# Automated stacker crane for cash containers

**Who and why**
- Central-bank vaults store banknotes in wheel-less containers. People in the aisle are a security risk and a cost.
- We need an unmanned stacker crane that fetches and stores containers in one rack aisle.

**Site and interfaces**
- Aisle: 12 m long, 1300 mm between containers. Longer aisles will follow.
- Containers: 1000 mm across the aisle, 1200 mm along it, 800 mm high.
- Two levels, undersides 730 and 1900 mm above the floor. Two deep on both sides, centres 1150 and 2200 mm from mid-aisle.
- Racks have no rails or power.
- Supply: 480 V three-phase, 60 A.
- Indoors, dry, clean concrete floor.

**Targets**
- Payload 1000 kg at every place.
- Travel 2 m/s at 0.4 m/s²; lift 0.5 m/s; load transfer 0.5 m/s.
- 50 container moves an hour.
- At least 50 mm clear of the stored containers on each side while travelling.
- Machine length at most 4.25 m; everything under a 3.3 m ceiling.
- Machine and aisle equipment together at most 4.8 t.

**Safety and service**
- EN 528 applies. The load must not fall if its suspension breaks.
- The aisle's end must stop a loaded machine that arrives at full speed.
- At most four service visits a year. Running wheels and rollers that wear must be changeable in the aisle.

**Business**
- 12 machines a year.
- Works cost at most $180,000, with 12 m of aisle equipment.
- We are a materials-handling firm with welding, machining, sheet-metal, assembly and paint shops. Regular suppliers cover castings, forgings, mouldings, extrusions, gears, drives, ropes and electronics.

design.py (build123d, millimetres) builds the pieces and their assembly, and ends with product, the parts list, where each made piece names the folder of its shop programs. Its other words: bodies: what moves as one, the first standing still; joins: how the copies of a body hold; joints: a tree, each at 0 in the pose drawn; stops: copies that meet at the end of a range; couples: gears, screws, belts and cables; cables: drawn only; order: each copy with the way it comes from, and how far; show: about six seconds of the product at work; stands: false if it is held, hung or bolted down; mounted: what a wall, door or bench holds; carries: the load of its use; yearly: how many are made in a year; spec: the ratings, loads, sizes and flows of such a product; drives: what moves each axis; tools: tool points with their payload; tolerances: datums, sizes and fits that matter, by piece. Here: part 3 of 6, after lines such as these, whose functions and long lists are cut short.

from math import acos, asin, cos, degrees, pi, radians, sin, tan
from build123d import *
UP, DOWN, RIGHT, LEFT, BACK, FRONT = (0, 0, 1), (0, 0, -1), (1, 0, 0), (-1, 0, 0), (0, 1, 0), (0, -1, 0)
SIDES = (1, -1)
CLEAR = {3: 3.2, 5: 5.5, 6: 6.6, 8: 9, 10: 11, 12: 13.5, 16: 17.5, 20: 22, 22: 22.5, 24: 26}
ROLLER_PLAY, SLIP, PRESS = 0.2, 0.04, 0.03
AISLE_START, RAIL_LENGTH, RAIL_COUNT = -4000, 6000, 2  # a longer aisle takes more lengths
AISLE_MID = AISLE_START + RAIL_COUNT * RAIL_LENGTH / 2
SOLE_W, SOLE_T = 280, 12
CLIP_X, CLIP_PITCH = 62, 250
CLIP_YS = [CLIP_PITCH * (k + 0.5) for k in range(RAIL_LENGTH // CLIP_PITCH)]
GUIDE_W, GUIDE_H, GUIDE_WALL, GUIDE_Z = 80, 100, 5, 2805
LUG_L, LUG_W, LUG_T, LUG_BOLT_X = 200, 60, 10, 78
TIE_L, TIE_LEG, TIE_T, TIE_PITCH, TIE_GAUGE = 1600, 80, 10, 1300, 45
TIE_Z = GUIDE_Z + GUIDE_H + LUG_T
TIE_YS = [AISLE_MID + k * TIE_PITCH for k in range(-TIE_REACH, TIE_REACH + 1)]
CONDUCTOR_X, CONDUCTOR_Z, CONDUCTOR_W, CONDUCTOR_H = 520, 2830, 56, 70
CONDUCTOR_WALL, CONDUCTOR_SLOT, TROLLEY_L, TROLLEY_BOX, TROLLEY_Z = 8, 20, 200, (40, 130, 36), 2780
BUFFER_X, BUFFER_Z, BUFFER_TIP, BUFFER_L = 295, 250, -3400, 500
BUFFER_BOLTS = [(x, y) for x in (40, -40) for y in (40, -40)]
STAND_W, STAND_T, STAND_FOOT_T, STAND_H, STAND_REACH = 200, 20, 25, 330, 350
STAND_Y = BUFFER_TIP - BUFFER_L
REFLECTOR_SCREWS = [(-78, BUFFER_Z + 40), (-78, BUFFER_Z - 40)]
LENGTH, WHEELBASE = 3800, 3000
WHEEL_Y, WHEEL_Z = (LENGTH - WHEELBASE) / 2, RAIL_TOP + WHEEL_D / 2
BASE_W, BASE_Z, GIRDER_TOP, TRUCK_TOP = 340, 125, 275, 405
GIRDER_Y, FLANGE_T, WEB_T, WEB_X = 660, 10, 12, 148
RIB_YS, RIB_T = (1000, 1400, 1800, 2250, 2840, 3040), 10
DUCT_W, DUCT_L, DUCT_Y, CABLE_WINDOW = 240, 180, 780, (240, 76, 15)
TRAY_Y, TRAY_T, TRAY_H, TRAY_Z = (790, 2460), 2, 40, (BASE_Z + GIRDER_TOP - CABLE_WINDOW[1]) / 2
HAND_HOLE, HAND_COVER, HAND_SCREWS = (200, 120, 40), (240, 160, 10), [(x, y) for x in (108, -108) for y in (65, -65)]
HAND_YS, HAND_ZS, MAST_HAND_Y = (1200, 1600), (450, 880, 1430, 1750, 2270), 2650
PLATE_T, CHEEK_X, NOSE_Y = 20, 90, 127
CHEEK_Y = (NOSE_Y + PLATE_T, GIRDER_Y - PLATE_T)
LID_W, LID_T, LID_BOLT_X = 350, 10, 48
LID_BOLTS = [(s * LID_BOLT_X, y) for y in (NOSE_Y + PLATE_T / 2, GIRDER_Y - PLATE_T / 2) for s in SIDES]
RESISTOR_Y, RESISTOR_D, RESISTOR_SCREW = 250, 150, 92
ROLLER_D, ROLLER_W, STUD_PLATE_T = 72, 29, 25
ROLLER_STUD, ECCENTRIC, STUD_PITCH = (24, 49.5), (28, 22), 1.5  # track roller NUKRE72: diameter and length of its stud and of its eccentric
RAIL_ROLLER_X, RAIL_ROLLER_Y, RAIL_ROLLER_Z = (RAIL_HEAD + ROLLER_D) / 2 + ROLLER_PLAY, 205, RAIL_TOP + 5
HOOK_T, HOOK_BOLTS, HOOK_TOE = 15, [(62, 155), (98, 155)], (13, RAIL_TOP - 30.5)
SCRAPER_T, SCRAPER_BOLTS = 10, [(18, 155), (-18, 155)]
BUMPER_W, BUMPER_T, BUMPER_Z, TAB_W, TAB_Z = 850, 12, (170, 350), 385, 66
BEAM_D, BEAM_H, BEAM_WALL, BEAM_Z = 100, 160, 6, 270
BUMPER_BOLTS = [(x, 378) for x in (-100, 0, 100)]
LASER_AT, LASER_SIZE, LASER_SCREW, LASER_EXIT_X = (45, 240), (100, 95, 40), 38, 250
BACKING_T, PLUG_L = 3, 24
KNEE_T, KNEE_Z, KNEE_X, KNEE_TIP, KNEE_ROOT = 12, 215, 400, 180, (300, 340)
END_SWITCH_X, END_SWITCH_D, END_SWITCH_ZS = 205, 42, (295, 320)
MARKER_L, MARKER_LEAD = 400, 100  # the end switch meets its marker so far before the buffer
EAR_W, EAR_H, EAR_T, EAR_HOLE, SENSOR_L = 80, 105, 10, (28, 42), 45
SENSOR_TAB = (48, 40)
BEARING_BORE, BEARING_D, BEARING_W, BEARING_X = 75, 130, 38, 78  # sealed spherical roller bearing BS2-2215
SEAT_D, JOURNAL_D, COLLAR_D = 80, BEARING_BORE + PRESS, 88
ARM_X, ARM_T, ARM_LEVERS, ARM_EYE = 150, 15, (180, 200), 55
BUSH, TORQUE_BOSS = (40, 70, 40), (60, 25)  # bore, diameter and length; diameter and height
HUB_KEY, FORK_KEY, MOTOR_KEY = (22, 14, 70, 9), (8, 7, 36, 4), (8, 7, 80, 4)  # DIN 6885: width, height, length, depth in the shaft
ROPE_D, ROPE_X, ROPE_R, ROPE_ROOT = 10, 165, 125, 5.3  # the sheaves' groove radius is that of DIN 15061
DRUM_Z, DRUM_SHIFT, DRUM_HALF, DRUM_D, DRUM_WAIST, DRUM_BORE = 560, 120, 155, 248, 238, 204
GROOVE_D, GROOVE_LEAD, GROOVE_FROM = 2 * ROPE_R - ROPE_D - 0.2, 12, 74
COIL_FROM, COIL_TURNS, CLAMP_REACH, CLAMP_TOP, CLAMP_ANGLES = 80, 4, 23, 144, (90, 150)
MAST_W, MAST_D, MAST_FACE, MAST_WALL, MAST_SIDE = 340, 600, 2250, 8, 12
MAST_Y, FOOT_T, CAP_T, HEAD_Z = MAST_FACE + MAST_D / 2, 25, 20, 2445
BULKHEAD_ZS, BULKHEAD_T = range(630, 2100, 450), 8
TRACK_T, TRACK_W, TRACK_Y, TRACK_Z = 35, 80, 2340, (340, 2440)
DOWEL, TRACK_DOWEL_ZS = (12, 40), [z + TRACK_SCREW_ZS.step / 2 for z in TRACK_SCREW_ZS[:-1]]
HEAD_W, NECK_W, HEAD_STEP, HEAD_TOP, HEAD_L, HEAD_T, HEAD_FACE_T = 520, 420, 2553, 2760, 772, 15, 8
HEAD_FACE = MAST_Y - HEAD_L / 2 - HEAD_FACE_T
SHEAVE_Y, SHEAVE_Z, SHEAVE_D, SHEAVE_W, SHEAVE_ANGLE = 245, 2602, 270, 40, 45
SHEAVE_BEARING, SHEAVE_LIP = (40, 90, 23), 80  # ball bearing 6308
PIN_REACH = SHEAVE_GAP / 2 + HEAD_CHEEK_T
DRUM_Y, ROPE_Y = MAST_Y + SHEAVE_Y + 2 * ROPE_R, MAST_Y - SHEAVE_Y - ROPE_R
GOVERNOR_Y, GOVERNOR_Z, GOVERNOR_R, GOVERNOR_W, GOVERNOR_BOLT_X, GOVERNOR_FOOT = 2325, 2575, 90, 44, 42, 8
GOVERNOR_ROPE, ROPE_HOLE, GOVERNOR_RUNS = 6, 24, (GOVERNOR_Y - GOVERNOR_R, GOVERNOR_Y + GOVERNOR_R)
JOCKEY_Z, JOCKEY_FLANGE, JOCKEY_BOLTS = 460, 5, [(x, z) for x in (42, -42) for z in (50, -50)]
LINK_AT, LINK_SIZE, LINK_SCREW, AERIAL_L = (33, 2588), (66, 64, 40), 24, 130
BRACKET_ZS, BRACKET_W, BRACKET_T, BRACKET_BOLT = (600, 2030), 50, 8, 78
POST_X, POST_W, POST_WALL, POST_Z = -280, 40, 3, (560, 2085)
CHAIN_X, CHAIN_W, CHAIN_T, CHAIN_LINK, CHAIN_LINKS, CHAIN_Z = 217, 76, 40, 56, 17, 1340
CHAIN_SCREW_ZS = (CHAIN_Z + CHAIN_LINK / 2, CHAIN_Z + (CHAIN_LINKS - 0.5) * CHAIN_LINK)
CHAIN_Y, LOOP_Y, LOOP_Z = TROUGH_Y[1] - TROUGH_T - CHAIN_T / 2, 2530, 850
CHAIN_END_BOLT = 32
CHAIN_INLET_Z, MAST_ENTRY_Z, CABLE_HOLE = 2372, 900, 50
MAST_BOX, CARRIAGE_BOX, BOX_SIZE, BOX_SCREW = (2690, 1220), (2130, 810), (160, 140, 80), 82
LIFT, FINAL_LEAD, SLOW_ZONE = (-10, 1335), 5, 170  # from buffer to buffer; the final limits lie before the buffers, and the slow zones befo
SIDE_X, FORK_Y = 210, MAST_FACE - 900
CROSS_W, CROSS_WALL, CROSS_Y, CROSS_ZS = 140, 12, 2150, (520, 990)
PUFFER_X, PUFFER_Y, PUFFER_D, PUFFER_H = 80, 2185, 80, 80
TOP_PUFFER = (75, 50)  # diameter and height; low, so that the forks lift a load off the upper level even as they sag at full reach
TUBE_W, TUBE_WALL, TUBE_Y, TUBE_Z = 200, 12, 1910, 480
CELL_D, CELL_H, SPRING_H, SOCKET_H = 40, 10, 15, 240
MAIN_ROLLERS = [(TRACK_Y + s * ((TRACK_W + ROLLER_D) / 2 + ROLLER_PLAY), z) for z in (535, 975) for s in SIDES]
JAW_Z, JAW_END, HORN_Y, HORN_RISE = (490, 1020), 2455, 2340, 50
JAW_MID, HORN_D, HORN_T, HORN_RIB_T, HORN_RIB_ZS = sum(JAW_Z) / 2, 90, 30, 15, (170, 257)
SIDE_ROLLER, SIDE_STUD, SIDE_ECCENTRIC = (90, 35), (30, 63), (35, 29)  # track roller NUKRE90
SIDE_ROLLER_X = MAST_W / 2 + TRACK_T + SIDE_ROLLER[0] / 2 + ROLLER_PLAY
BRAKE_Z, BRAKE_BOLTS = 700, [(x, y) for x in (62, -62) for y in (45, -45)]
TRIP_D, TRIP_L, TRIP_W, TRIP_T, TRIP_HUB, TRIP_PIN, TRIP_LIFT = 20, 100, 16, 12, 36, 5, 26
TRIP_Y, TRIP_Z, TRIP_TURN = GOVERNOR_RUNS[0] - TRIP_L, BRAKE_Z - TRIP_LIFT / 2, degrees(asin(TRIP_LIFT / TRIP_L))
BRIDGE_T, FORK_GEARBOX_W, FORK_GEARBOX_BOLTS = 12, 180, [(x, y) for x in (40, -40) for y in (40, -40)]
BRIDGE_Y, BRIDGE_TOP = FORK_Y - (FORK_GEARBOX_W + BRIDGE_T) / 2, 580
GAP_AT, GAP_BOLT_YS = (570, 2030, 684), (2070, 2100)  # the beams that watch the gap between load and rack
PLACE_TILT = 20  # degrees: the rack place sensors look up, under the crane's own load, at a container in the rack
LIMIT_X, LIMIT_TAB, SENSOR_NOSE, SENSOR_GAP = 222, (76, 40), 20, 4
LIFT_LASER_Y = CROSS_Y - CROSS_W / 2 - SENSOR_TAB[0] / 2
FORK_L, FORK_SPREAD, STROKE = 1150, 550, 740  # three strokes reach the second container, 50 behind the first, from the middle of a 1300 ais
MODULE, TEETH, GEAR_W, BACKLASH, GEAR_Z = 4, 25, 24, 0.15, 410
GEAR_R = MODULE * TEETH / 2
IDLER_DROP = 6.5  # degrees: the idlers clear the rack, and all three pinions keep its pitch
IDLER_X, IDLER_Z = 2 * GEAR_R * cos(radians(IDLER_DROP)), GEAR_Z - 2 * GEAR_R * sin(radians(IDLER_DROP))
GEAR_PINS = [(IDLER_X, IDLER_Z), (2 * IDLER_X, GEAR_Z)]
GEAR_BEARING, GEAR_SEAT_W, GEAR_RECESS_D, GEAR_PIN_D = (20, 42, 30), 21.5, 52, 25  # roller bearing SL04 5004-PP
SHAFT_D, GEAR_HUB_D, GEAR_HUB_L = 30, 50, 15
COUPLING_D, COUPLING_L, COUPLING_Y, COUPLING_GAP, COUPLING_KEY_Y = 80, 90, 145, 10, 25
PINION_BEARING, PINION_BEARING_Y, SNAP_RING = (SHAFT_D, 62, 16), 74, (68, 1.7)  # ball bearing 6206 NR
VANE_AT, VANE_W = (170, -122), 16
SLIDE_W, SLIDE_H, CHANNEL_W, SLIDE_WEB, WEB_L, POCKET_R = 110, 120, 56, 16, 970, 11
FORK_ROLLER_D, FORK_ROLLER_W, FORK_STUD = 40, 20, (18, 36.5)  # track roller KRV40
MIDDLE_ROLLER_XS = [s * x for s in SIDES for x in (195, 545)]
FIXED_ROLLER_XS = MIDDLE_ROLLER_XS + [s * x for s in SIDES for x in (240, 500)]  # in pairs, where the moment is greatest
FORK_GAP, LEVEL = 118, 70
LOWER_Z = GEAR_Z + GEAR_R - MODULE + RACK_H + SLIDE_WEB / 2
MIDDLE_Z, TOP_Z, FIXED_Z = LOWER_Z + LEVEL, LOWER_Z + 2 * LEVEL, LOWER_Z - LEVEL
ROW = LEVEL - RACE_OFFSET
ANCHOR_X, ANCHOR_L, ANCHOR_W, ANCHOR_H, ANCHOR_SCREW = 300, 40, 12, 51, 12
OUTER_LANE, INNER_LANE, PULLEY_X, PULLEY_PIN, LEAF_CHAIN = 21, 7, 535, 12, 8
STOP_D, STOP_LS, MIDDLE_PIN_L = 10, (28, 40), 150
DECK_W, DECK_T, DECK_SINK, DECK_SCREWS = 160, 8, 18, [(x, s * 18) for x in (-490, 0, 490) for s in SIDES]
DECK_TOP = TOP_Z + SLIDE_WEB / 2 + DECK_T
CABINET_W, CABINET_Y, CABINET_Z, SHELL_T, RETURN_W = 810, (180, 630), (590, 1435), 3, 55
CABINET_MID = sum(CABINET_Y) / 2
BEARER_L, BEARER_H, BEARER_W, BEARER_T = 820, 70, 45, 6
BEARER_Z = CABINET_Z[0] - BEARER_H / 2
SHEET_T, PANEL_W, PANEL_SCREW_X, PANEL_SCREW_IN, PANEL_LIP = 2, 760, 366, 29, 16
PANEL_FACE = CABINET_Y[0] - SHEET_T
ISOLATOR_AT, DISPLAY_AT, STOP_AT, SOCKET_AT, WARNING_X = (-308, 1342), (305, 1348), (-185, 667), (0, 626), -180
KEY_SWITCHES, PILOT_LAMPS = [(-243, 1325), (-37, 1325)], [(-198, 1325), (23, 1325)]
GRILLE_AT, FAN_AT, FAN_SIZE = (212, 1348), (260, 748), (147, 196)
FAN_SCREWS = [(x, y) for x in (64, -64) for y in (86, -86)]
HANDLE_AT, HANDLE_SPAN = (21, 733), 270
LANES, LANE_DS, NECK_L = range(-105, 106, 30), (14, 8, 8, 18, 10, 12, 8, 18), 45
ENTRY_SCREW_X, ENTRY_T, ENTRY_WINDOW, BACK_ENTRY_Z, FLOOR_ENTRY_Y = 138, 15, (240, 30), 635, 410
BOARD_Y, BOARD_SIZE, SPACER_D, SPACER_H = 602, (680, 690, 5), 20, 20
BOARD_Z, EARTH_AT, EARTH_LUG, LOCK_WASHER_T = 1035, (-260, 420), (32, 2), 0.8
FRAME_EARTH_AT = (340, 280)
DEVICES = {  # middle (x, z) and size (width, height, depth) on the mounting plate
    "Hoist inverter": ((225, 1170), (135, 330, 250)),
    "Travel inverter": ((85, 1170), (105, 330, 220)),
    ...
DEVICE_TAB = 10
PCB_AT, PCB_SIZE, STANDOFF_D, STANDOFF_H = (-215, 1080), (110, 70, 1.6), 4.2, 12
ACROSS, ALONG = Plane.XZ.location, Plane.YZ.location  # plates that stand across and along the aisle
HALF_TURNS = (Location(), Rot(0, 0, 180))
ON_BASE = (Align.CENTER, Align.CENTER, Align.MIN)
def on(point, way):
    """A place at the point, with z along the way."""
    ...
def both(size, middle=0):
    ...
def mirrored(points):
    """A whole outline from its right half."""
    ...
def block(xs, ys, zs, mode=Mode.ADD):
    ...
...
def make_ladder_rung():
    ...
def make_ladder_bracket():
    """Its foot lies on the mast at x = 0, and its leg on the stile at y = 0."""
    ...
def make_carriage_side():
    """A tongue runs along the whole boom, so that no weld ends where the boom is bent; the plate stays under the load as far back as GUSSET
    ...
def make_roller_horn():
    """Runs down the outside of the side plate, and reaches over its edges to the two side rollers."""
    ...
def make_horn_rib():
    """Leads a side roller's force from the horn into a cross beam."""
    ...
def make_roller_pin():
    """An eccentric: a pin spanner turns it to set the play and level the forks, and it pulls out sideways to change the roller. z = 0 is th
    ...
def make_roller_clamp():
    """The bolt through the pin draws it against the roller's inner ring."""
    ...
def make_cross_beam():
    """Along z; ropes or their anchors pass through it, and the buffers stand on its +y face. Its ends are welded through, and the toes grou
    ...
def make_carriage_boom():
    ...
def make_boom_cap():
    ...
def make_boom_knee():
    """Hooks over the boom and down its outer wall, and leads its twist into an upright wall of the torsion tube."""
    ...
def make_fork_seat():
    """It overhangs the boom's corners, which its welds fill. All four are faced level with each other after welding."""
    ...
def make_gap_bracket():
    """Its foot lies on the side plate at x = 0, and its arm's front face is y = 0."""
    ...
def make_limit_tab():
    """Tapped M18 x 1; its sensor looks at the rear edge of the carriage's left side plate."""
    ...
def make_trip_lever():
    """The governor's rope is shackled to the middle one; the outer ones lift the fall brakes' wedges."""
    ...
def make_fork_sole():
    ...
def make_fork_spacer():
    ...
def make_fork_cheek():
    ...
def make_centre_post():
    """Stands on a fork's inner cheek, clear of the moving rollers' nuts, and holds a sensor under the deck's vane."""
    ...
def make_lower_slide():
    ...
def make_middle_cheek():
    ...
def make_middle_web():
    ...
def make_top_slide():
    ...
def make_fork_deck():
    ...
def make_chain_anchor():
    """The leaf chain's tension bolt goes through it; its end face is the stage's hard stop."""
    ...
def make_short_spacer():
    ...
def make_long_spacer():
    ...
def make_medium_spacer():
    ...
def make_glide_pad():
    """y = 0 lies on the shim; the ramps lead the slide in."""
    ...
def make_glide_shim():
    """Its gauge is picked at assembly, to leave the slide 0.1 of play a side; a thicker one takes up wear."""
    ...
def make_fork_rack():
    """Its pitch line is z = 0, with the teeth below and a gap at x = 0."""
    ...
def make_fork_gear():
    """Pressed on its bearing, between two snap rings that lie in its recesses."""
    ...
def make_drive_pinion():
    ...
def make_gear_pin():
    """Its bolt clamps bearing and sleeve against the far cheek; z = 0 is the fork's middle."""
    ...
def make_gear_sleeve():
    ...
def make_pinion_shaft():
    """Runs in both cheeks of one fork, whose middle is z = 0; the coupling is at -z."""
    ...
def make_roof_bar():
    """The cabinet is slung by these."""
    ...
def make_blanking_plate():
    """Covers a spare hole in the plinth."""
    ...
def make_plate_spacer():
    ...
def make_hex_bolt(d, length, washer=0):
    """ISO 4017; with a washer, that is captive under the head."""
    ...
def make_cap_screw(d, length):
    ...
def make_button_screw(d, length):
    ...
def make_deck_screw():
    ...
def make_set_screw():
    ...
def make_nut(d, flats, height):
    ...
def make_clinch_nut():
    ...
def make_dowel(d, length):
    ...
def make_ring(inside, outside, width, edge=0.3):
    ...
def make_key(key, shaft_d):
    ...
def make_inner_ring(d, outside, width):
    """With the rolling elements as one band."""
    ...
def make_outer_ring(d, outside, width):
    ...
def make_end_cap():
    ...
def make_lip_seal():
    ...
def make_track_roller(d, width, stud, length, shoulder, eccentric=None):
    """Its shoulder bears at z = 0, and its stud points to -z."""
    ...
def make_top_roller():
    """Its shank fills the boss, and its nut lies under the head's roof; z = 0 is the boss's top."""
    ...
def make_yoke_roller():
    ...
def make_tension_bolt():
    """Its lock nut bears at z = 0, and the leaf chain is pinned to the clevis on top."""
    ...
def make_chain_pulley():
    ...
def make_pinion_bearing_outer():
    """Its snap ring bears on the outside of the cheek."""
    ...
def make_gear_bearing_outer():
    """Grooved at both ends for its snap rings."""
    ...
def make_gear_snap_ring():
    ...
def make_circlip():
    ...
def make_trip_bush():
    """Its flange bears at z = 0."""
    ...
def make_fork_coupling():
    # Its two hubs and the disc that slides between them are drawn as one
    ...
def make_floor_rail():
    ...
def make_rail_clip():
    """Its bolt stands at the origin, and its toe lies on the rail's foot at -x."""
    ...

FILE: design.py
def make_conductor_bar():
    # It comes in lengths of 4 m that are plugged together; drawn as one
    with BuildPart() as p:
        ys = both(RAIL_COUNT * RAIL_LENGTH)
        block(both(CONDUCTOR_W), ys, (0, CONDUCTOR_H))
        inside = both(RAIL_COUNT * RAIL_LENGTH - 2 * CONDUCTOR_WALL)
        block(both(CONDUCTOR_W - 2 * CONDUCTOR_WALL), inside, (CONDUCTOR_WALL, CONDUCTOR_H - 12), Mode.SUBTRACT)
        block(both(CONDUCTOR_SLOT), inside, (0, CONDUCTOR_WALL), Mode.SUBTRACT)
        with Locations([(0, y - AISLE_MID, CONDUCTOR_H - 10) for y in TIE_YS]):
            Box(CONDUCTOR_W + 8, 40, TIE_Z - CONDUCTOR_Z - CONDUCTOR_H + 10, align=ON_BASE)
        bore(8, 14, [(0, y - AISLE_MID, TIE_Z - CONDUCTOR_Z) for y in TIE_YS], DOWN)
    return p.part


def make_current_collector():
    """A trolley that rolls on the bar's lips, with its terminal box hanging through the slot."""
    lip = CONDUCTOR_Z + CONDUCTOR_WALL - TROLLEY_Z
    with BuildPart() as p:
        Box(*TROLLEY_BOX, align=ON_BASE)
        block(both(CONDUCTOR_SLOT - 4), both(70), (TROLLEY_BOX[2], lip))
        block(both(CONDUCTOR_W - 2 * CONDUCTOR_WALL - 0.6), both(TROLLEY_L), (lip, lip + CONDUCTOR_H - CONDUCTOR_WALL - 12.5))
    return p.part


def make_end_buffer():
    with BuildPart() as p:
        extrude(oblong(110, 110, 10), 16)
        revolve(half_section((0, 16), (70, 16), (70, BUFFER_L - 230, 3), (30, BUFFER_L - 230), (30, BUFFER_L - 22), (44, BUFFER_L - 22), (44, BUFFER_L, 3), (0, BUFFER_L)), Axis.Z)
        through(CLEAR[12], BUFFER_BOLTS)
    return p.part


def make_aisle_reflector():
    with BuildPart() as p:
        block((LASER_AT[0] - BUFFER_X - 80, -62), both(120, BUFFER_Z), (0, 4))
        through(CLEAR[8], REFLECTOR_SCREWS)
    return p.part


def plug_box(size, screw):
    """A case with two screws and an M12 plug behind."""
    width, height, depth = size
    case = extrude(oblong(width, height, 6), depth)
    chamfer(case.edges().group_by(Axis.Z)[-1], 2)
    rod(14, PLUG_L, way=DOWN)
    with Locations([(0, s * screw, depth) for s in SIDES]):
        CounterBoreHole(CLEAR[5] / 2, 5, depth - 30)


def make_distance_laser():
    width, _, depth = LASER_SIZE
    with BuildPart() as p:
        plug_box(LASER_SIZE, LASER_SCREW)
        bore(0.32 * width, 2, [(s * width / 4, 0, depth) for s in SIDES], DOWN)
    return p.part


def make_data_link():
    """A radio, so that the load can't cut the link."""
    _, height, depth = LINK_SIZE
    with BuildPart() as p:
        plug_box(LINK_SIZE, LINK_SCREW)
        rod(10, AERIAL_L, (0, height / 2, depth / 2), BACK)
    return p.part


def make_barrel_sensor():
    """Its lock nut bears at z = 0, it looks toward -z, and its M12 plug is on top."""
    with BuildPart() as p:
        revolve(half_section((0, -SENSOR_NOSE), (18, -SENSOR_NOSE, 1), (18, 28), (14, 28), (14, SENSOR_L, 3), (0, SENSOR_L)), Axis.Z)
        extrude(hexagon(24), 4)
    return p.part


def make_lift_reflector():
    with BuildPart() as p:
        rod(40, 8)
        rod(18, EAR_T, way=DOWN)
    return p.part


def make_limit_marker():
    with BuildPart() as p:
        extrude(oblong(60, MARKER_L, 4), 4)
    return p.part


def make_aisle_end_switch():
    """It looks down on the limit markers."""
    with BuildPart() as p:
        block(both(40), (END_SWITCH_ZS[0] - 12, 350), (0, 5))
        extrude(oblong(55, 95, 6, (0, 388)), END_SWITCH_D)
        through(CLEAR[5], [(0, z) for z in END_SWITCH_ZS])
    return p.part


def make_braking_resistor():
    with BuildPart() as p:
        block(both(330), both(RESISTOR_D), (0, 55))
        fillet(p.edges().filter_by(Axis.X).group_by(Axis.Z)[-1], 12)
        with Locations((0, 0, 55)), GridLocations(20, 0, 15, 1):
            Box(6, 100, 6, mode=Mode.SUBTRACT)
        block(both(120), both(2 * RESISTOR_SCREW + 20), (0, 3))
        through(CLEAR[5], [(0, s * RESISTOR_SCREW) for s in SIDES])
    return p.part


def make_device(size):
    """Switchgear on the mounting plate: two lugs, a terminal step above and below, and a keypad."""
    width, height, depth = size
    with BuildPart() as p:
        block(both(width), both(height), (0, 0.8 * depth))
        block(both(width), both(0.7 * height), (0, depth))
        block(both(0.6 * width), (0, 0.25 * height), (depth - 2, depth), Mode.SUBTRACT)
        block(both(0.6 * width), both(height + 4 * DEVICE_TAB), (0, 3))
        through(CLEAR[5], [(0, s * (height / 2 + DEVICE_TAB)) for s in SIDES])
    return p.part


def make_junction_box():
    width, height, depth = BOX_SIZE
    with BuildPart() as p:
        extrude(oblong(width, height, 8), depth - 15)
        extrude(oblong(width + 4, height + 4, 10, z=depth - 15), 15)
        block(both(60), both(2 * BOX_SCREW + 20), (0, 3))
        through(CLEAR[5], [(0, s * BOX_SCREW) for s in SIDES])
    return p.part


def make_code_reader():
    with BuildPart() as p:
        extrude(oblong(80, 110, 8), 55)
        block(both(56), both(36), (53, 55), Mode.SUBTRACT)
        block(both(60), both(2 * BOX_SCREW + 20), (0, 3))
        through(CLEAR[5], [(0, s * BOX_SCREW) for s in SIDES])
    return p.part


def make_grommet(inside, hole, wall):
    with BuildPart() as p:
        revolve(half_section((inside, -wall), (hole, -wall, 1), (hole, 0), (hole + 6, 0), (hole + 6, 3, 1), (inside, 3)), Axis.Z)
    return p.part


def make_edge_guard():
    width, height, radius = CABLE_WINDOW
    with BuildPart() as p:
        extrude(oblong(width, height, radius), BULKHEAD_T)
        extrude(oblong(width + 8, height + 8, radius + 4, z=BULKHEAD_T), 3)
        window(width - 6, height - 6, radius - 3)
    return p.part


def make_earth_lug():
    length, t = EARTH_LUG
    with BuildPart() as p:
        extrude(oblong(16, 24, 7, (0, 4)), t)
        rod(9, length - 12, (0, length, 5), FRONT)
        through(8.4)
    return p.part


def make_cable_entry():
    with BuildPart() as p:
        extrude(oblong(2 * ENTRY_SCREW_X + 20, 52, 6), ENTRY_T)
        for x, d in zip(LANES, LANE_DS):
            through(d + 1, [(x, 0)])
        through(CLEAR[5], [(s * ENTRY_SCREW_X, 0) for s in SIDES])
    return p.part


def panel_neck():
    """What a 22 mm panel device has behind the panel."""
    rod(22, 16, way=DOWN)
    rod(20, NECK_L, way=DOWN)


def make_isolator():
    with BuildPart() as p:
        extrude(oblong(68, 90, 6), 8)
        rod(48, 18)
        block(both(14), both(62), (8, 36))
        panel_neck()
    return p.part


def make_display():
    with BuildPart() as p:
        extrude(oblong(70, 70, 5), 16)
        block(both(54), both(54), (15, 16), Mode.SUBTRACT)
        panel_neck()
    return p.part


def make_key_switch():
    with BuildPart() as p:
        extrude(oblong(42, 54, 4), 2)
        rod(28, 16)
        block(both(3), both(12), (8, 16), Mode.SUBTRACT)
        panel_neck()
    return p.part


def make_knob(d, height):
    """A lamp, a socket's cap or a mushroom button."""
    with BuildPart() as p:
        rod(d, height / 2, (0, 0, height / 2))
        fillet(p.edges().sort_by(Axis.Z)[-1], height / 3)
        rod(28, height / 2)
        panel_neck()
    return p.part


def make_filter_fan():
    with BuildPart() as p:
        extrude(oblong(*FAN_SIZE, 6), 8)
        with Locations((0, 0, 8)), GridLocations(0, 13, 1, 12):
            Box(116, 7, 10, mode=Mode.SUBTRACT)
        extrude(oblong(114, 148, 5), -55)
        through(CLEAR[5], FAN_SCREWS)
    return p.part


def make_panel_handle():
    with BuildPart() as p:
        extrude(folded(mirrored([(HANDLE_SPAN / 2, 0), (HANDLE_SPAN / 2, 36)]), 14, 8, Plane.XZ), 12, both=True)
        bore(5, 12, [(s * HANDLE_SPAN / 2, 0, 0) for s in SIDES], UP)
    return p.part


def make_beacon():
    with BuildPart() as p:
        revolve(half_section((0, 0), (50, 0), (50, 40), (46, 40), (46, 88), (50, 88), (50, 92), (46, 92), (46, 140, 6), (0, 140)), Axis.Z)
        extrude(oblong(POST_W - 2 * POST_WALL, POST_W - 2 * POST_WALL, POST_WALL), -30)  # a ribbed tube plug, drawn plain
    return p.part


def make_cable_chain():
    """The run that always lies in the trough; z = 0 is on the trough's back, and y is the height."""
    with BuildPart() as p:
        block(both(CHAIN_W), (0, CHAIN_LINKS * CHAIN_LINK), (0, CHAIN_T))
        block(both(CHAIN_W - 16), (0, CHAIN_LINKS * CHAIN_LINK), (10, CHAIN_T - 5), Mode.SUBTRACT)
        with Locations([(0, k * CHAIN_LINK, CHAIN_T) for k in range(1, CHAIN_LINKS)]):
            Box(CHAIN_W, 26, 14, mode=Mode.SUBTRACT)
        bore(8, 10, [(0, z - CHAIN_Z, 0) for z in CHAIN_SCREW_ZS], UP)
    return p.part


def make_chain_end():
    """Its flange bears at z = 0, and the chain's last link is pinned to its cheeks."""
    with BuildPart() as p:
        block(both(CHAIN_W), both(CHAIN_T), (-CHAIN_LINK, 0))
        block(both(CHAIN_W), both(2 * CHAIN_END_BOLT + 20), (-10, 0))
        block(both(CHAIN_W - 16), both(CHAIN_T - 14), (-CHAIN_LINK, 0), Mode.SUBTRACT)
        through(8, [(0, s * CHAIN_END_BOLT) for s in SIDES])
    return p.part


def make_rope_coil(side):
    with BuildPart() as p:
        with BuildLine() as path:
            Helix(GROOVE_LEAD, COIL_TURNS * GROOVE_LEAD, ROPE_R, (0, 0, min(side * COIL_FROM, side * (COIL_FROM + COIL_TURNS * GROOVE_LEAD))), lefthand=side > 0)
        with BuildSketch(Plane(origin=path.line @ 0, z_dir=path.line % 0)):
            Circle(ROPE_D / 2)
        sweep(is_frenet=True)
    return p.part


def make_rope_clamp():
    """z = 0 is the drum's axis, which runs along x. It stands on its heel alone, so that the bolt rocks its toe onto the rope."""
    with BuildPart() as p:
        block((-CLAMP_REACH - 3, CLAMP_REACH + 6), both(36), (DRUM_WAIST / 2 - 5, CLAMP_TOP))
        rod(DRUM_WAIST, 60, (-30, 0, 0), RIGHT, Mode.SUBTRACT)
        rod(2 * ROPE_R + ROPE_D, 60, (3 - CLAMP_REACH, 0, 0), RIGHT, Mode.SUBTRACT)
        bore(CLEAR[12], CLAMP_TOP, [(0, 0, 0)], UP)
    return p.part


def make_wedge_socket():
    """z = 0 is the underside of the cross beam."""
    neck = CROSS_W  # drawn seated on the beam; under load it stands off by the springs' travel
    with BuildPart() as p:
        rod(16, neck + 52, (0, 0, -52))
        extrude(outline([(-11, neck), (11, neck), (11, SOCKET_H), (-14, SOCKET_H), (-32, SOCKET_H - 40)], 4, Plane.YZ), 12, both=True)
    return p.part


def make_disc_springs():
    with BuildPart() as p:
        revolve(half_section((16.3, 0), *((34 + 6 * (k % 2), SPRING_H * k / 8) for k in range(9)), (16.3, SPRING_H)), Axis.Z)
    return p.part


def make_lift_buffer(d, height):
    with BuildPart() as p:
        revolve(half_section((0, -16), (12, -16), (12, 0), (d, 0), (d - 12, height, 4), (0, height)), Axis.Z)
    return p.part


def make_fall_brake():
    """It straddles the mast track; z = 0 lies on the side plate, and +x is the front."""
    tip = TRACK_Y - GOVERNOR_RUNS[0]
    with BuildPart() as p:
        extrude(oblong(160, 130, 8), 34)
        extrude(oblong(60, 70, 8, (tip - 10, 0)), 34)
        block(both(TRACK_W + 4), both(130), (3.5, 34), Mode.SUBTRACT)
        # The trip lever's tip lies in this slot, under the wedge; wedge, springs and switch are inside
        block((tip - 12, tip + 20), both(TRIP_LIFT + TRIP_W), (0, 18), Mode.SUBTRACT)
        bore(12, 24, [(x, y, 0) for x, y in BRAKE_BOLTS], UP)
    return p.part


def governor_wheel():
    """The grooved wheel of the governor's rope, with its hub; its axis is z."""
    root = 2 * GOVERNOR_R - GOVERNOR_ROPE
    half = [(0, GOVERNOR_W / 2), (60, GOVERNOR_W / 2), (60, 9), (root + 16, 9), (root + 16, 6), (root, 3.2)]
    revolve(half_section(*half, *((d, -z) for d, z in reversed(half))), Axis.Z)


def make_overspeed_governor():
    """It stands on the head's floor; y is up."""
    floor = HEAD_Z + HEAD_T - GOVERNOR_Z
    with BuildPart() as p:
        governor_wheel()
        for s in SIDES:
            extrude(outline(mirrored([(60, floor), (40, 50)]), plane=Plane.XY.offset(s * GOVERNOR_W / 2)), 6, (0, 0, -s))
        block(both(120), (floor, floor + GOVERNOR_FOOT), both(2 * GOVERNOR_BOLT_X + 24))
        bore(CLEAR[10], GOVERNOR_FOOT, [(0, floor, s * GOVERNOR_BOLT_X) for s in SIDES], BACK)
    return p.part


def make_tension_pulley():
    """Its flange is bolted to the mast's face, and its sprung fork reaches through the slot; y is up."""
    face = MAST_FACE - GOVERNOR_Y
    with BuildPart() as p:
        governor_wheel()
        for s in SIDES:
            block((face, 35), both(120), (s * (GOVERNOR_W / 2 - 6), s * GOVERNOR_W / 2))
            block((face - JOCKEY_FLANGE, face), both(130), (s * (GOVERNOR_W / 2 - 6), s * 56))
        bore(CLEAR[8], JOCKEY_FLANGE, [(face, z, x) for x, z in JOCKEY_BOLTS], LEFT)
    return p.part


# Places

AISLE_ENDS = [Pos(0, AISLE_MID) * turn * Pos(BUFFER_X, STAND_Y - AISLE_MID) for turn in HALF_TURNS]
RAIL_STARTS = [AISLE_START + k * RAIL_LENGTH for k in range(RAIL_COUNT)]
ENDS = [Pos(0, LENGTH / 2) * turn * Pos(0, -LENGTH / 2) for turn in HALF_TURNS]
FRONT_AXLE, REAR_AXLE = AXLES = [end * Pos(0, WHEEL_Y, WHEEL_Z) * ALONG for end in ENDS]
DRUM = Pos(0, DRUM_Y, DRUM_Z) * ALONG
WOUND = DRUM * Rot(0, 0, 180)
FLIPS = (Location(), Rot(180, 0, 0))
STACKS = [axle * flip * Pos(0, 0, shift) for axle, shift in ((FRONT_AXLE, 0), (REAR_AXLE, 0), (DRUM, DRUM_SHIFT)) for flip in FLIPS]
DRIVES = [STACKS[2], STACKS[4] * Rot(0, 0, -90)]
BLIND_STACKS = [STACKS[k] for k in (0, 1, 3, 5)]
CLAMPS = [Pos(0, DRUM_Y, DRUM_Z) * Rot(90 - angle, 0, 0) * turn * Pos(clamp_x(angle), 0) for angle in CLAMP_ANGLES for turn in HALF_TURNS]
HAND_COVERS = [*(Pos(0, y, GIRDER_TOP) * Rot(0, 0, 90) for y in HAND_YS), *(Plane((-MAST_W / 2, MAST_HAND_Y, z), FRONT, LEFT).location for z in HAND_ZS)]
BEARERS = [Pos(0, CABINET_MID) * turn * Pos(0, CABINET_Y[1] - CABINET_MID - BEARER_W) for turn in HALF_TURNS[::-1]]
KNEE_Y = CABINET_Y[0] + BEARER_W - KNEE_T
HEAD_SIDES = [Pos(0, MAST_Y) * turn for turn in HALF_TURNS]
SHEAVES = [side * Pos(ROPE_X, s * SHEAVE_Y, SHEAVE_Z) * ALONG for side in HEAD_SIDES for s in SIDES]
MAST_GROMMETS = [((MAST_W / 2 - MAST_SIDE, CHAIN_Y, CHAIN_INLET_Z), LEFT), *(((ROPE_X - s * PIN_REACH, MAST_Y, SHEAVE_Z), (-s, 0, 0)) for s in SIDES)]
TRACKS = [Plane((MAST_W / 2, TRACK_Y, sum(TRACK_Z)), DOWN, RIGHT).location, Plane((-MAST_W / 2, TRACK_Y, 0), UP, LEFT).location]
BRAKES = [Plane((s * SIDE_X, TRACK_Y, BRAKE_Z), FRONT, (-s, 0, 0)).location for s in SIDES]
TRIP = Pos(0, TRIP_Y, TRIP_Z) * ALONG
GAP_BRACKETS = [Pos(0, *GAP_AT[1:]) * Rot(0, turn, 0) * Pos(SIDE_X + STUD_PLATE_T, 0) for turn in (0, 180)]
HORNS = [Pos(0, HORN_Y + HORN_T / 2, JAW_MID) * turn * ACROSS * Pos(0, 0, -HORN_T / 2) for turn in HALF_TURNS]
HORN_RIBS = [Pos(0, 0, JAW_MID) * Rot(0, turn, 0) * Pos(SIDE_X + STUD_PLATE_T, 0, s * z) for turn in (0, 180) for s in SIDES for z in HORN_RIB_ZS]
BOOM_KNEES = [Pos(0, y) * turn * ACROSS for turn in HALF_TURNS for y in both(TUBE_W - TUBE_WALL, TUBE_Y)]
RAIL_ROLLERS = [end * on((s * RAIL_ROLLER_X, RAIL_ROLLER_Y, RAIL_ROLLER_Z), DOWN) for end in ENDS for s in SIDES]
SIDE_ROLLERS = [on((s * SIDE_ROLLER_X, HORN_Y, z), FRONT) for s in SIDES for z in (JAW_Z[1] + HORN_RISE, JAW_Z[0] - HORN_RISE)]
ROLLER_PINS = [Plane((s * SIDE_X, y, z), UP, (-s, 0, 0)).location for s in SIDES for y, z in MAIN_ROLLERS]
TRAVEL = (BUFFER_TIP, 2 * AISLE_MID - BUFFER_TIP - LENGTH)
TROLLEY_RUN = both(RAIL_COUNT * RAIL_LENGTH - 2 * CONDUCTOR_WALL - TROLLEY_L, AISLE_MID - MAST_Y)
MARKERS = [Pos(-END_SWITCH_X, end + KNEE_Y - END_SWITCH_D / 2 + s * (MARKER_LEAD - MARKER_L / 2)) for s, end in zip(SIDES, TRAVEL)]
ANCHOR_Z = CROSS_ZS[0] - CROSS_W / 2
FORK_YS = both(FORK_SPREAD, FORK_Y)
FORKS = [Pos(0, y) for y in FORK_YS]
FORK_HALVES = [fork * turn for fork in FORKS for turn in HALF_TURNS]
INNER_HALVES = FORK_HALVES[1:3]
ROLLER_ROWS = ([FIXED_Z + ROW], both(2 * ROW, MIDDLE_Z))
FORK_ROLLERS = [half * on((x, -FORK_GAP / 2, z), BACK) for rows, xs in zip(ROLLER_ROWS, (FIXED_ROLLER_XS, MIDDLE_ROLLER_XS)) for half in FORK_HALVES for z in rows for x in xs]
PULLEY_ROWS = ((OUTER_LANE, LOWER_Z), (INNER_LANE, MIDDLE_Z))
PULLEYS = [half * Pos(PULLEY_X, lane, z) * ACROSS for lane, z in PULLEY_ROWS for half in FORK_HALVES]
ANCHOR_ROWS = ((OUTER_LANE, FIXED_Z, FLIPS[0]), (INNER_LANE, LOWER_Z, FLIPS[0]), (OUTER_LANE, MIDDLE_Z, FLIPS[1]), (INNER_LANE, TOP_Z, FLIPS[1]))
TENSIONERS = [half * Pos(ANCHOR_X - ANCHOR_L / 2, -lane, z) * flip * Pos(0, 0, LEVEL / 2) * Rot(0, -90, 0) for lane, z, flip in ANCHOR_ROWS for half in FORK_HALVES]
GEAR_TURNS = (90 + 180 / TEETH - 2 * IDLER_DROP, 90 + degrees(2 * IDLER_X / GEAR_R))
GEARS = [half * Pos(x, 0, z) * ACROSS * Rot(0, 0, turn) for half in FORK_HALVES for (x, z), turn in zip(GEAR_PINS, GEAR_TURNS)]
SHAFT = Pos(0, FORK_Y, GEAR_Z) * ACROSS * Rot(0, 0, 90)
PINIONS = [SHAFT * flip * Pos(0, 0, FORK_SPREAD / 2) for flip in FLIPS]
COUPLINGS = [SHAFT * flip * Pos(0, 0, COUPLING_Y) for flip in FLIPS]
FORK_MOTOR = Plane((0, BRIDGE_Y + BRIDGE_T, GEAR_Z), UP, BACK).location
EARTH, EARTH_BELOW, FASCIA_EARTH, FRAME_EARTH = EARTHS = [
    Pos(*EARTH_AT, CABINET_Z[0] + SHELL_T), Pos(*EARTH_AT, CABINET_Z[0]) * Rot(0, 180, 0),
    Pos(-110, CABINET_Y[0], 1375) * Rot(-90, 0, 0), Pos(-FRAME_EARTH_AT[0], CABINET_Y[1] - BEARER_W, FRAME_EARTH_AT[1]) * ACROSS]
PANEL = Pos(0, PANEL_FACE) * ACROSS
BOARD = Pos(0, BOARD_Y) * ACROSS
PANEL_HOLES = [ISOLATOR_AT, DISPLAY_AT, *KEY_SWITCHES, *PILOT_LAMPS, STOP_AT, SOCKET_AT]
BOXES = [Pos(SIDE_X + STUD_PLATE_T, *CARRIAGE_BOX) * ALONG, *(Pos(-x, *at) * Rot(0, 0, 180) * ALONG for x, at in ((MAST_W / 2, MAST_BOX), (SIDE_X + STUD_PLATE_T, CARRIAGE_BOX)))]
ENTRIES = [Pos(0, CABINET_Y[1], BACK_ENTRY_Z) * Rot(-90, 0, 0), Pos(0, FLOOR_ENTRY_Y, CABINET_Z[0]) * Rot(180, 0, 0), Pos(0, MAST_FACE + MAST_D, MAST_ENTRY_Z) * Rot(-90, 0, 0)]
LASERS = [ACROSS * Pos(*LASER_AT, BACKING_T), Pos(0, LIFT_LASER_Y, GIRDER_TOP)]
LINK = Pos(0, HEAD_FACE) * ACROSS * Pos(*LINK_AT, BACKING_T)

EARS = [  # the sensor's place, the ear's x and y, the way to the sensor's plug, and what the ear is welded to
    *(((s * (BEARER_L / 2 + EAR_HOLE[0]), CABINET_Y[0] + BEARER_W - EAR_T / 2, 579), (s, 0, 0), UP, BACK, "Cabinet bearer-1") for s in SIDES),  # obstacles in the aisle
    ((BASE_W / 2 + EAR_HOLE[0], NOSE_Y + PLATE_T / 2, 358), RIGHT, DOWN, BACK, "Nose plate-1"),  # and on the floor
]
VANE_TAB_Z = DECK_TOP - DECK_T - SENSOR_GAP - SENSOR_NOSE + EAR_T / 2
PLACE_RUN, PLACE_RISE = cos(radians(PLACE_TILT)), sin(radians(PLACE_TILT))
TABS = [  # likewise
    *(((s * 220, BRIDGE_Y - SENSOR_TAB[0] / 2, 500), FRONT, (-s * PLACE_RISE, 0, PLACE_RUN), (-s * PLACE_RUN, 0, -PLACE_RISE), "Motor bridge-1") for s in SIDES),  # rack place
    ((0, BRIDGE_Y - SENSOR_TAB[0] / 2, BRIDGE_TOP - 20), FRONT, RIGHT, DOWN, "Motor bridge-1"),  # load present
    *(((half * Pos(*VANE_AT, VANE_TAB_Z)).position, RIGHT, BACK, DOWN, f"Centre post-{k}") for k, half in enumerate(INNER_HALVES, 1)),  # decks centred
    ((0, LIFT_LASER_Y, CROSS_ZS[0]), BACK, RIGHT, DOWN, "Cross beam-1"),  # the lift laser's reflector
]
FINAL_ZS = [z + end + s * FINAL_LEAD for z, end, s in zip(JAW_Z, LIFT, SIDES)]
LIMITS = [on((-LIMIT_X, JAW_END + SENSOR_GAP + SENSOR_NOSE, z + s * more), BACK) for z, s in zip(FINAL_ZS, SIDES) for more in (0, SLOW_ZONE)]
EAR_SENSORS, TAB_SENSORS = ([on(Vector(at) + Vector(way) * (EAR_T / 2), way) for at, _, _, way, _ in holders] for holders in (EARS, TABS))
GAP_SENSORS = [on((s * GAP_AT[0], GAP_AT[1] + BRACKET_T, GAP_AT[2]), BACK) for s in SIDES]

if __name__ == "__main__":
    sole_plate = make_sole_plate()
    floor_rail = make_floor_rail()
    rail_clip = make_rail_clip()
    overhead_guide = make_overhead_guide()
    guide_lug = make_guide_lug()
    rack_tie = make_rack_tie()
    stand_foot = make_stand_foot()
    stand_plate = make_stand_plate()
    stand_gusset = make_stand_gusset()
    end_buffer = make_end_buffer()
    limit_marker = make_limit_marker()
    girder_web = make_girder_web()
    girder_rib = make_girder_rib()
    girder_end = make_girder_end()
    hand_hole_cover = make_hand_hole_cover()
    hand_hole_screw = make_button_screw(6, 12)
    nose_plate = make_nose_plate()
    wheel_cheek = make_wheel_cheek()
    roller_plate = make_roller_plate()
    hoist_cheek = make_hoist_cheek()
    boss = make_boss()
    torque_pin = make_torque_pin()
    torque_bush = make_ring(BUSH[0], BUSH[1] + 2 * PRESS, BUSH[2], 1)
    cabinet_knee = make_cabinet_knee()
    cabinet_bearer = make_cabinet_bearer()
    sensor_ear = make_sensor_ear()
    sensor_tab = make_sensor_tab()
    wheel_lid = make_wheel_lid()
    guide_roller = make_track_roller(ROLLER_D, ROLLER_W, *ROLLER_STUD, 1, ECCENTRIC)
    side_roller = make_track_roller(*SIDE_ROLLER, *SIDE_STUD, 1, SIDE_ECCENTRIC)
    side_roller_nut = make_nut(30, 46, 25.6)
    roller_nut = make_nut(24, 36, 21.5)
    rail_hook = make_rail_hook()
    rail_scraper = make_rail_scraper()
    scraper_bolt = make_hex_bolt(8, 25, 30)
    bumper_plate = make_bumper_plate()
    bumper_beam = make_bumper_beam()
    bumper_flange = make_bumper_flange()
    bumper_bolt = make_hex_bolt(16, 35, 30)
    distance_laser = make_distance_laser()
    wheel = make_wheel()
    hub_key = make_key(HUB_KEY, SEAT_D)
    axle_sleeve = make_axle_sleeve()
    axle_inner = make_inner_ring(BEARING_BORE, BEARING_D, BEARING_W)
    axle_outer = make_outer_ring(BEARING_BORE, BEARING_D, BEARING_W)
    bearing_housing = make_bearing_housing()
    housing_shim = make_housing_shim()
    end_cap = make_end_cap()
    lip_seal = make_lip_seal()
    end_disc = make_end_disc()
    drum_hub = make_drum_hub()
    rope_clamp = make_rope_clamp()
    mast_dowel = make_dowel(16, 40)
    mast_bulkhead = make_mast_bulkhead()
    edge_guard = make_edge_guard()
    buffer_pedestal = make_buffer_pedestal()
    limit_tab = make_limit_tab()
    dowel = make_dowel(*DOWEL)
    track_dowel = make_dowel(DOWEL[0] + PRESS, DOWEL[1])
    mast_track = make_mast_track()
    track_screw = make_cap_screw(12, 35)
    head_cheek = make_head_cheek()
    head_face = make_head_face()
    face_screw = make_button_screw(6, 16)
    mast_grommet = make_grommet(42, CABLE_HOLE, MAST_SIDE)
    top_roller = make_top_roller()
    sheave = make_sheave()
    sheave_inner = make_inner_ring(*SHEAVE_BEARING)
    sheave_outer = make_outer_ring(*SHEAVE_BEARING)
    sheave_cover = make_sheave_cover()
    cover_screw = make_button_screw(5, 12)
    sheave_spacer = make_sheave_spacer()
    sheave_pin = make_sheave_pin()
    keeper_plate = make_keeper_plate()
    ladder_stile = make_ladder_stile()
    ladder_rung = make_ladder_rung()
    ladder_bracket = make_ladder_bracket()
    carriage_side = make_carriage_side()
    roller_horn = make_roller_horn()
    horn_rib = make_horn_rib()
    boom_knee = make_boom_knee()
    cross_beam = make_cross_beam()
    carriage_boom = make_carriage_boom()
    boom_cap = make_boom_cap()
    fork_seat = make_fork_seat()
    yoke_roller = make_yoke_roller()
    roller_pin = make_roller_pin()
    roller_clamp = make_roller_clamp()
    fall_brake = make_fall_brake()
    trip_lever = make_trip_lever()
    trip_bush = make_trip_bush()
    trip_pin = make_ring(TRIP_PIN - 2, TRIP_PIN + PRESS, TRIP_HUB)
    gap_bracket = make_gap_bracket()
    lift_buffer = make_lift_buffer(PUFFER_D, PUFFER_H)
    top_buffer = make_lift_buffer(*TOP_PUFFER)
    wedge_socket = make_wedge_socket()
    load_cell = make_ring(16.3, CELL_D, CELL_H)
    disc_springs = make_disc_springs()
    anchor_nut = make_nut(16, 24, 19.6)
    junction_box = make_junction_box()
    barrel_sensor = make_barrel_sensor()
    fork_key = make_key(FORK_KEY, SHAFT_D)
    drive_pinion = make_drive_pinion()
    set_screw = make_set_screw()
    pinion_shaft = make_pinion_shaft()
    pinion_inner = make_inner_ring(*PINION_BEARING)
    pinion_outer = make_pinion_bearing_outer()
    circlip = make_circlip()
    fork_coupling = make_fork_coupling()
    centre_post = make_centre_post()
    fork_sole = make_fork_sole()
    fork_spacer = make_fork_spacer()
    fork_cheek = make_fork_cheek()
    fork_gear = make_fork_gear()
    gear_inner = make_inner_ring(*GEAR_BEARING)
    gear_outer = make_gear_bearing_outer()
    gear_snap_ring = make_gear_snap_ring()
    gear_pin = make_gear_pin()
    gear_sleeve = make_gear_sleeve()
    pin_bolt = make_hex_bolt(10, 20, 30)
    fork_rack = make_fork_rack()
    lower_slide = make_lower_slide()
    middle_web = make_middle_web()
    middle_cheek = make_middle_cheek()
    top_slide = make_top_slide()
    fork_deck = make_fork_deck()
    deck_screw = make_deck_screw()
    fork_roller = make_track_roller(FORK_ROLLER_D, FORK_ROLLER_W, *FORK_STUD, 1)
    fork_nut = make_nut(18, 27, 15.8)
    glide_pad = make_glide_pad()
    glide_shim = make_glide_shim()
    chain_anchor = make_chain_anchor()
    tension_bolt = make_tension_bolt()
    tension_nut = make_nut(6, 10, 7)
    chain_pulley = make_chain_pulley()
    short_spacer = make_short_spacer()
    long_spacer = make_long_spacer()
    medium_spacer = make_medium_spacer()
    pulley_shim = make_ring(PULLEY_PIN + 0.1, 18, 1, 0.1)
    lower_pulley_pin = make_dowel(PULLEY_PIN, SLIDE_W)
    middle_pulley_pin = make_dowel(PULLEY_PIN, MIDDLE_PIN_L)
    lower_stop_pin = make_dowel(STOP_D + PRESS, STOP_LS[0])
    middle_stop_pin = make_dowel(STOP_D + PRESS, STOP_LS[1])
    roof_bar = make_roof_bar()
    cabinet_nut = make_nut(8, 13, 6.8)
    lock_washer = make_ring(8.4, 15, LOCK_WASHER_T, 0.1)
    earth_lug = make_earth_lug()
    panel_screw = make_button_screw(5, 8)
    blanking_plate = make_blanking_plate()
    clinch_nut = make_clinch_nut()
    key_switch = make_key_switch()
    pilot_lamp = make_knob(34, 18)
    panel_nut = make_nut(22, 27, 6)
    fan_nut = make_nut(5, 8, 4.7)
    cable_entry = make_cable_entry()
    plate_spacer = make_plate_spacer()
    standoff = make_ring(3, STANDOFF_D, STANDOFF_H, 0.1)
    board_screw = make_button_screw(3, 6)
    m5x8 = make_cap_screw(5, 8)
    m5x12 = make_cap_screw(5, 12)
    m5x16 = make_cap_screw(5, 16)
    m5x20 = make_cap_screw(5, 20)
    m5x40 = make_cap_screw(5, 40)
    m6x16 = make_cap_screw(6, 16)
    m6x35 = make_cap_screw(6, 35)
    m8x12 = make_hex_bolt(8, 12)
    m8x16 = make_hex_bolt(8, 16)
    m8x20 = make_hex_bolt(8, 20)
    m8x70 = make_hex_bolt(8, 70)
    m10x20 = make_hex_bolt(10, 20)
    m10x25 = make_hex_bolt(10, 25)
    m10x35 = make_hex_bolt(10, 35)
    m12x20 = make_hex_bolt(12, 20)
    m12x30 = make_hex_bolt(12, 30)
    m12x40 = make_hex_bolt(12, 40)
    m16x35 = make_hex_bolt(16, 35)
    m24x50 = make_hex_bolt(24, 50)
    device = {name: BOARD * Pos(*at) * make_device(size) for name, (at, size) in DEVICES.items()}

    assembly = Compound(children=[
        *[Pos(0, y) * sole_plate for y in RAIL_STARTS],  # Sole plate
        *[Pos(0, y, SOLE_T) * floor_rail for y in RAIL_STARTS],  # Floor rail
        *[Pos(0, start + y, SOLE_T) * turn * Pos(CLIP_X, 0) * rail_clip for start in RAIL_STARTS for y in CLIP_YS for turn in HALF_TURNS],  # Rail clip
        *[Pos(0, y, GUIDE_Z + GUIDE_H / 2) * Rot(-90, 0, 0) * overhead_guide for y in RAIL_STARTS],  # Overhead guide
        *[Pos(0, y, TIE_Z - LUG_T) * guide_lug for y in TIE_YS],  # Guide lug
        *[Pos(0, y - TIE_GAUGE, TIE_Z) * rack_tie for y in TIE_YS],  # Rack tie
        *[on((s * LUG_BOLT_X, y, TIE_Z - LUG_T), DOWN) * m10x20 for y in TIE_YS for s in SIDES],  # Lug bolt
        Pos(CONDUCTOR_X, AISLE_MID, CONDUCTOR_Z) * make_conductor_bar(),  # Conductor bar-1
        *[Pos(CONDUCTOR_X, y, TIE_Z + TIE_T) * m8x20 for y in TIE_YS],  # Hanger bolt
        *[end * stand_foot for end in AISLE_ENDS],  # Stand foot
        *[end * ACROSS * stand_plate for end in AISLE_ENDS],  # Stand plate
        *[end * Pos(-STAND_T / 2, -STAND_T) * ALONG * stand_gusset for end in AISLE_ENDS],  # Stand gusset
        *[end * Pos(0, 0, BUFFER_Z) * Rot(-90, 0, 0) * end_buffer for end in AISLE_ENDS],  # End buffer
        *[end * on((x, 16, BUFFER_Z + z), BACK) * m12x30 for end in AISLE_ENDS for x, z in BUFFER_BOLTS],  # Buffer bolt
        AISLE_ENDS[0] * Pos(0, 4) * ACROSS * make_aisle_reflector(),  # Aisle reflector-1
        *[AISLE_ENDS[0] * on((x, 4, z), BACK) * m8x16 for x, z in REFLECTOR_SCREWS],  # Reflector bolt
        *[place * limit_marker for place in MARKERS],  # Limit marker

        Pos(0, GIRDER_Y, BASE_Z) * make_girder_bottom(),  # Girder bottom-1
        Pos(0, GIRDER_Y, GIRDER_TOP - FLANGE_T) * make_girder_top(),  # Girder top-1
        *[Pos(s * (WEB_X + WEB_T / 2), GIRDER_Y, BASE_Z + FLANGE_T) * girder_web for s in SIDES],  # Girder web
        *[Pos(0, y + RIB_T, (BASE_Z + GIRDER_TOP) / 2) * ACROSS * girder_rib for y in RIB_YS],  # Girder rib
        Pos(0, 0, TRAY_Z) * make_cable_tray(),  # Cable tray-1
        *[place * hand_hole_cover for place in HAND_COVERS],  # Hand hole cover
        *[place * Pos(x, y, SHEET_T) * hand_hole_screw for place in HAND_COVERS for x, y in HAND_SCREWS],  # Hand hole screw
        *[end * Pos(0, GIRDER_Y) * ACROSS * girder_end for end in ENDS],  # Girder end
        *[end * Pos(0, CHEEK_Y[0]) * ACROSS * nose_plate for end in ENDS],  # Nose plate
        *[axle * Pos(0, 0, z) * wheel_cheek for axle in AXLES for z in (CHEEK_X, -CHEEK_X - PLATE_T)],  # Wheel cheek
        *[end * Pos(0, RAIL_ROLLER_Y, RAIL_ROLLER_Z) * roller_plate for end in ENDS],  # Roller plate
        Pos(0, MAST_Y, GIRDER_TOP) * make_mast_pad(),  # Mast pad-1
        *[DRUM * Pos(0, 0, z) * hoist_cheek for z in (DRUM_SHIFT + CHEEK_X, -DRUM_SHIFT - CHEEK_X - PLATE_T)],  # Hoist cheek
        *[drive * Pos(lever, 0, CHEEK_X + PLATE_T) * torque_pin for drive, lever in zip(DRIVES, ARM_LEVERS)],  # Torque pin
        *[bearer * Pos(0, KNEE_T / 2) * turn * Pos(0, KNEE_T / 2) * ACROSS * cabinet_knee for bearer in BEARERS for turn in HALF_TURNS],  # Cabinet knee
        *[bearer * Pos(0, 0, BEARER_Z) * cabinet_bearer for bearer in BEARERS],  # Cabinet bearer
        *[Plane(at, x, Vector(x).cross(Vector(y))).location * sensor_ear for at, x, y, _, _ in EARS],  # Sensor ear
        *[Plane(at, x, Vector(x).cross(Vector(y))).location * sensor_tab for at, x, y, _, _ in TABS],  # Sensor tab
        *[end * Pos(0, 0, TRUCK_TOP) * wheel_lid for end in ENDS],  # Wheel lid
        *[end * Pos(x, y, TRUCK_TOP + LID_T) * m10x25 for end in ENDS for x, y in LID_BOLTS],  # Lid bolt
        *[place * guide_roller for place in RAIL_ROLLERS],  # Rail roller
        *[place * on((0, 0, -STUD_PLATE_T), DOWN) * roller_nut for place in RAIL_ROLLERS],  # Roller nut
        *[end * Pos(0, NOSE_Y - HOOK_T / 2) * turn * Pos(0, HOOK_T / 2) * ACROSS * rail_hook for end in ENDS for turn in HALF_TURNS],  # Rail hook
        *[end * on((x, NOSE_Y - HOOK_T, z), FRONT) * m12x30 for end in ENDS for x, z in mirrored(HOOK_BOLTS)],  # Hook bolt
        *[end * Pos(0, NOSE_Y) * ACROSS * rail_scraper for end in ENDS],  # Rail scraper
        *[end * on((x, NOSE_Y - SCRAPER_T, z), FRONT) * scraper_bolt for end in ENDS for x, z in SCRAPER_BOLTS],  # Scraper bolt
        *[end * Pos(0, BUMPER_T) * ACROSS * bumper_plate for end in ENDS],  # Bumper plate
        *[end * Pos(0, BUMPER_T + BEAM_D / 2, BEAM_Z) * ALONG * bumper_beam for end in ENDS],  # Bumper beam
        *[end * Pos(0, NOSE_Y) * ACROSS * bumper_flange for end in ENDS],  # Bumper flange
        *[end * on((x, BUMPER_T + BEAM_D, z), FRONT) * bumper_bolt for end in ENDS for x, z in BUMPER_BOLTS],  # Bumper bolt
        on((LASER_EXIT_X, BUMPER_T + BEAM_D, LASER_AT[1]), BACK) * make_grommet(6, 20, BEAM_WALL),  # Grommet-1
        ACROSS * Pos(0, LASER_AT[1]) * make_laser_plate(),  # Laser plate-1
        ACROSS * Pos(-LASER_AT[0], LASER_AT[1], BACKING_T) * make_hex_bolt(8, 16, 30),  # Laser plate bolt-1
        *[place * distance_laser for place in LASERS],  # Distance laser
        *[place * Pos(0, s * LASER_SCREW, 30) * m5x40 for place in LASERS for s in SIDES],  # Optic screw
        Pos(-END_SWITCH_X, KNEE_Y) * ACROSS * make_aisle_end_switch(),  # Aisle end switch-1
        *[on((-END_SWITCH_X, KNEE_Y - 5, z), FRONT) * m5x12 for z in END_SWITCH_ZS],  # Switch screw
        Pos(0, RESISTOR_Y, TRUCK_TOP + LID_T) * make_braking_resistor(),  # Braking resistor-1
        *[Pos(0, RESISTOR_Y + s * RESISTOR_SCREW, TRUCK_TOP + LID_T + 3) * m5x12 for s in SIDES],  # Resistor screw

        *[axle * wheel for axle in AXLES],  # Wheel
        FRONT_AXLE * make_idle_axle(),  # Idle axle-1
        REAR_AXLE * make_drive_axle(),  # Drive axle-1
        DRUM * make_drum_shaft(),  # Drum shaft-1
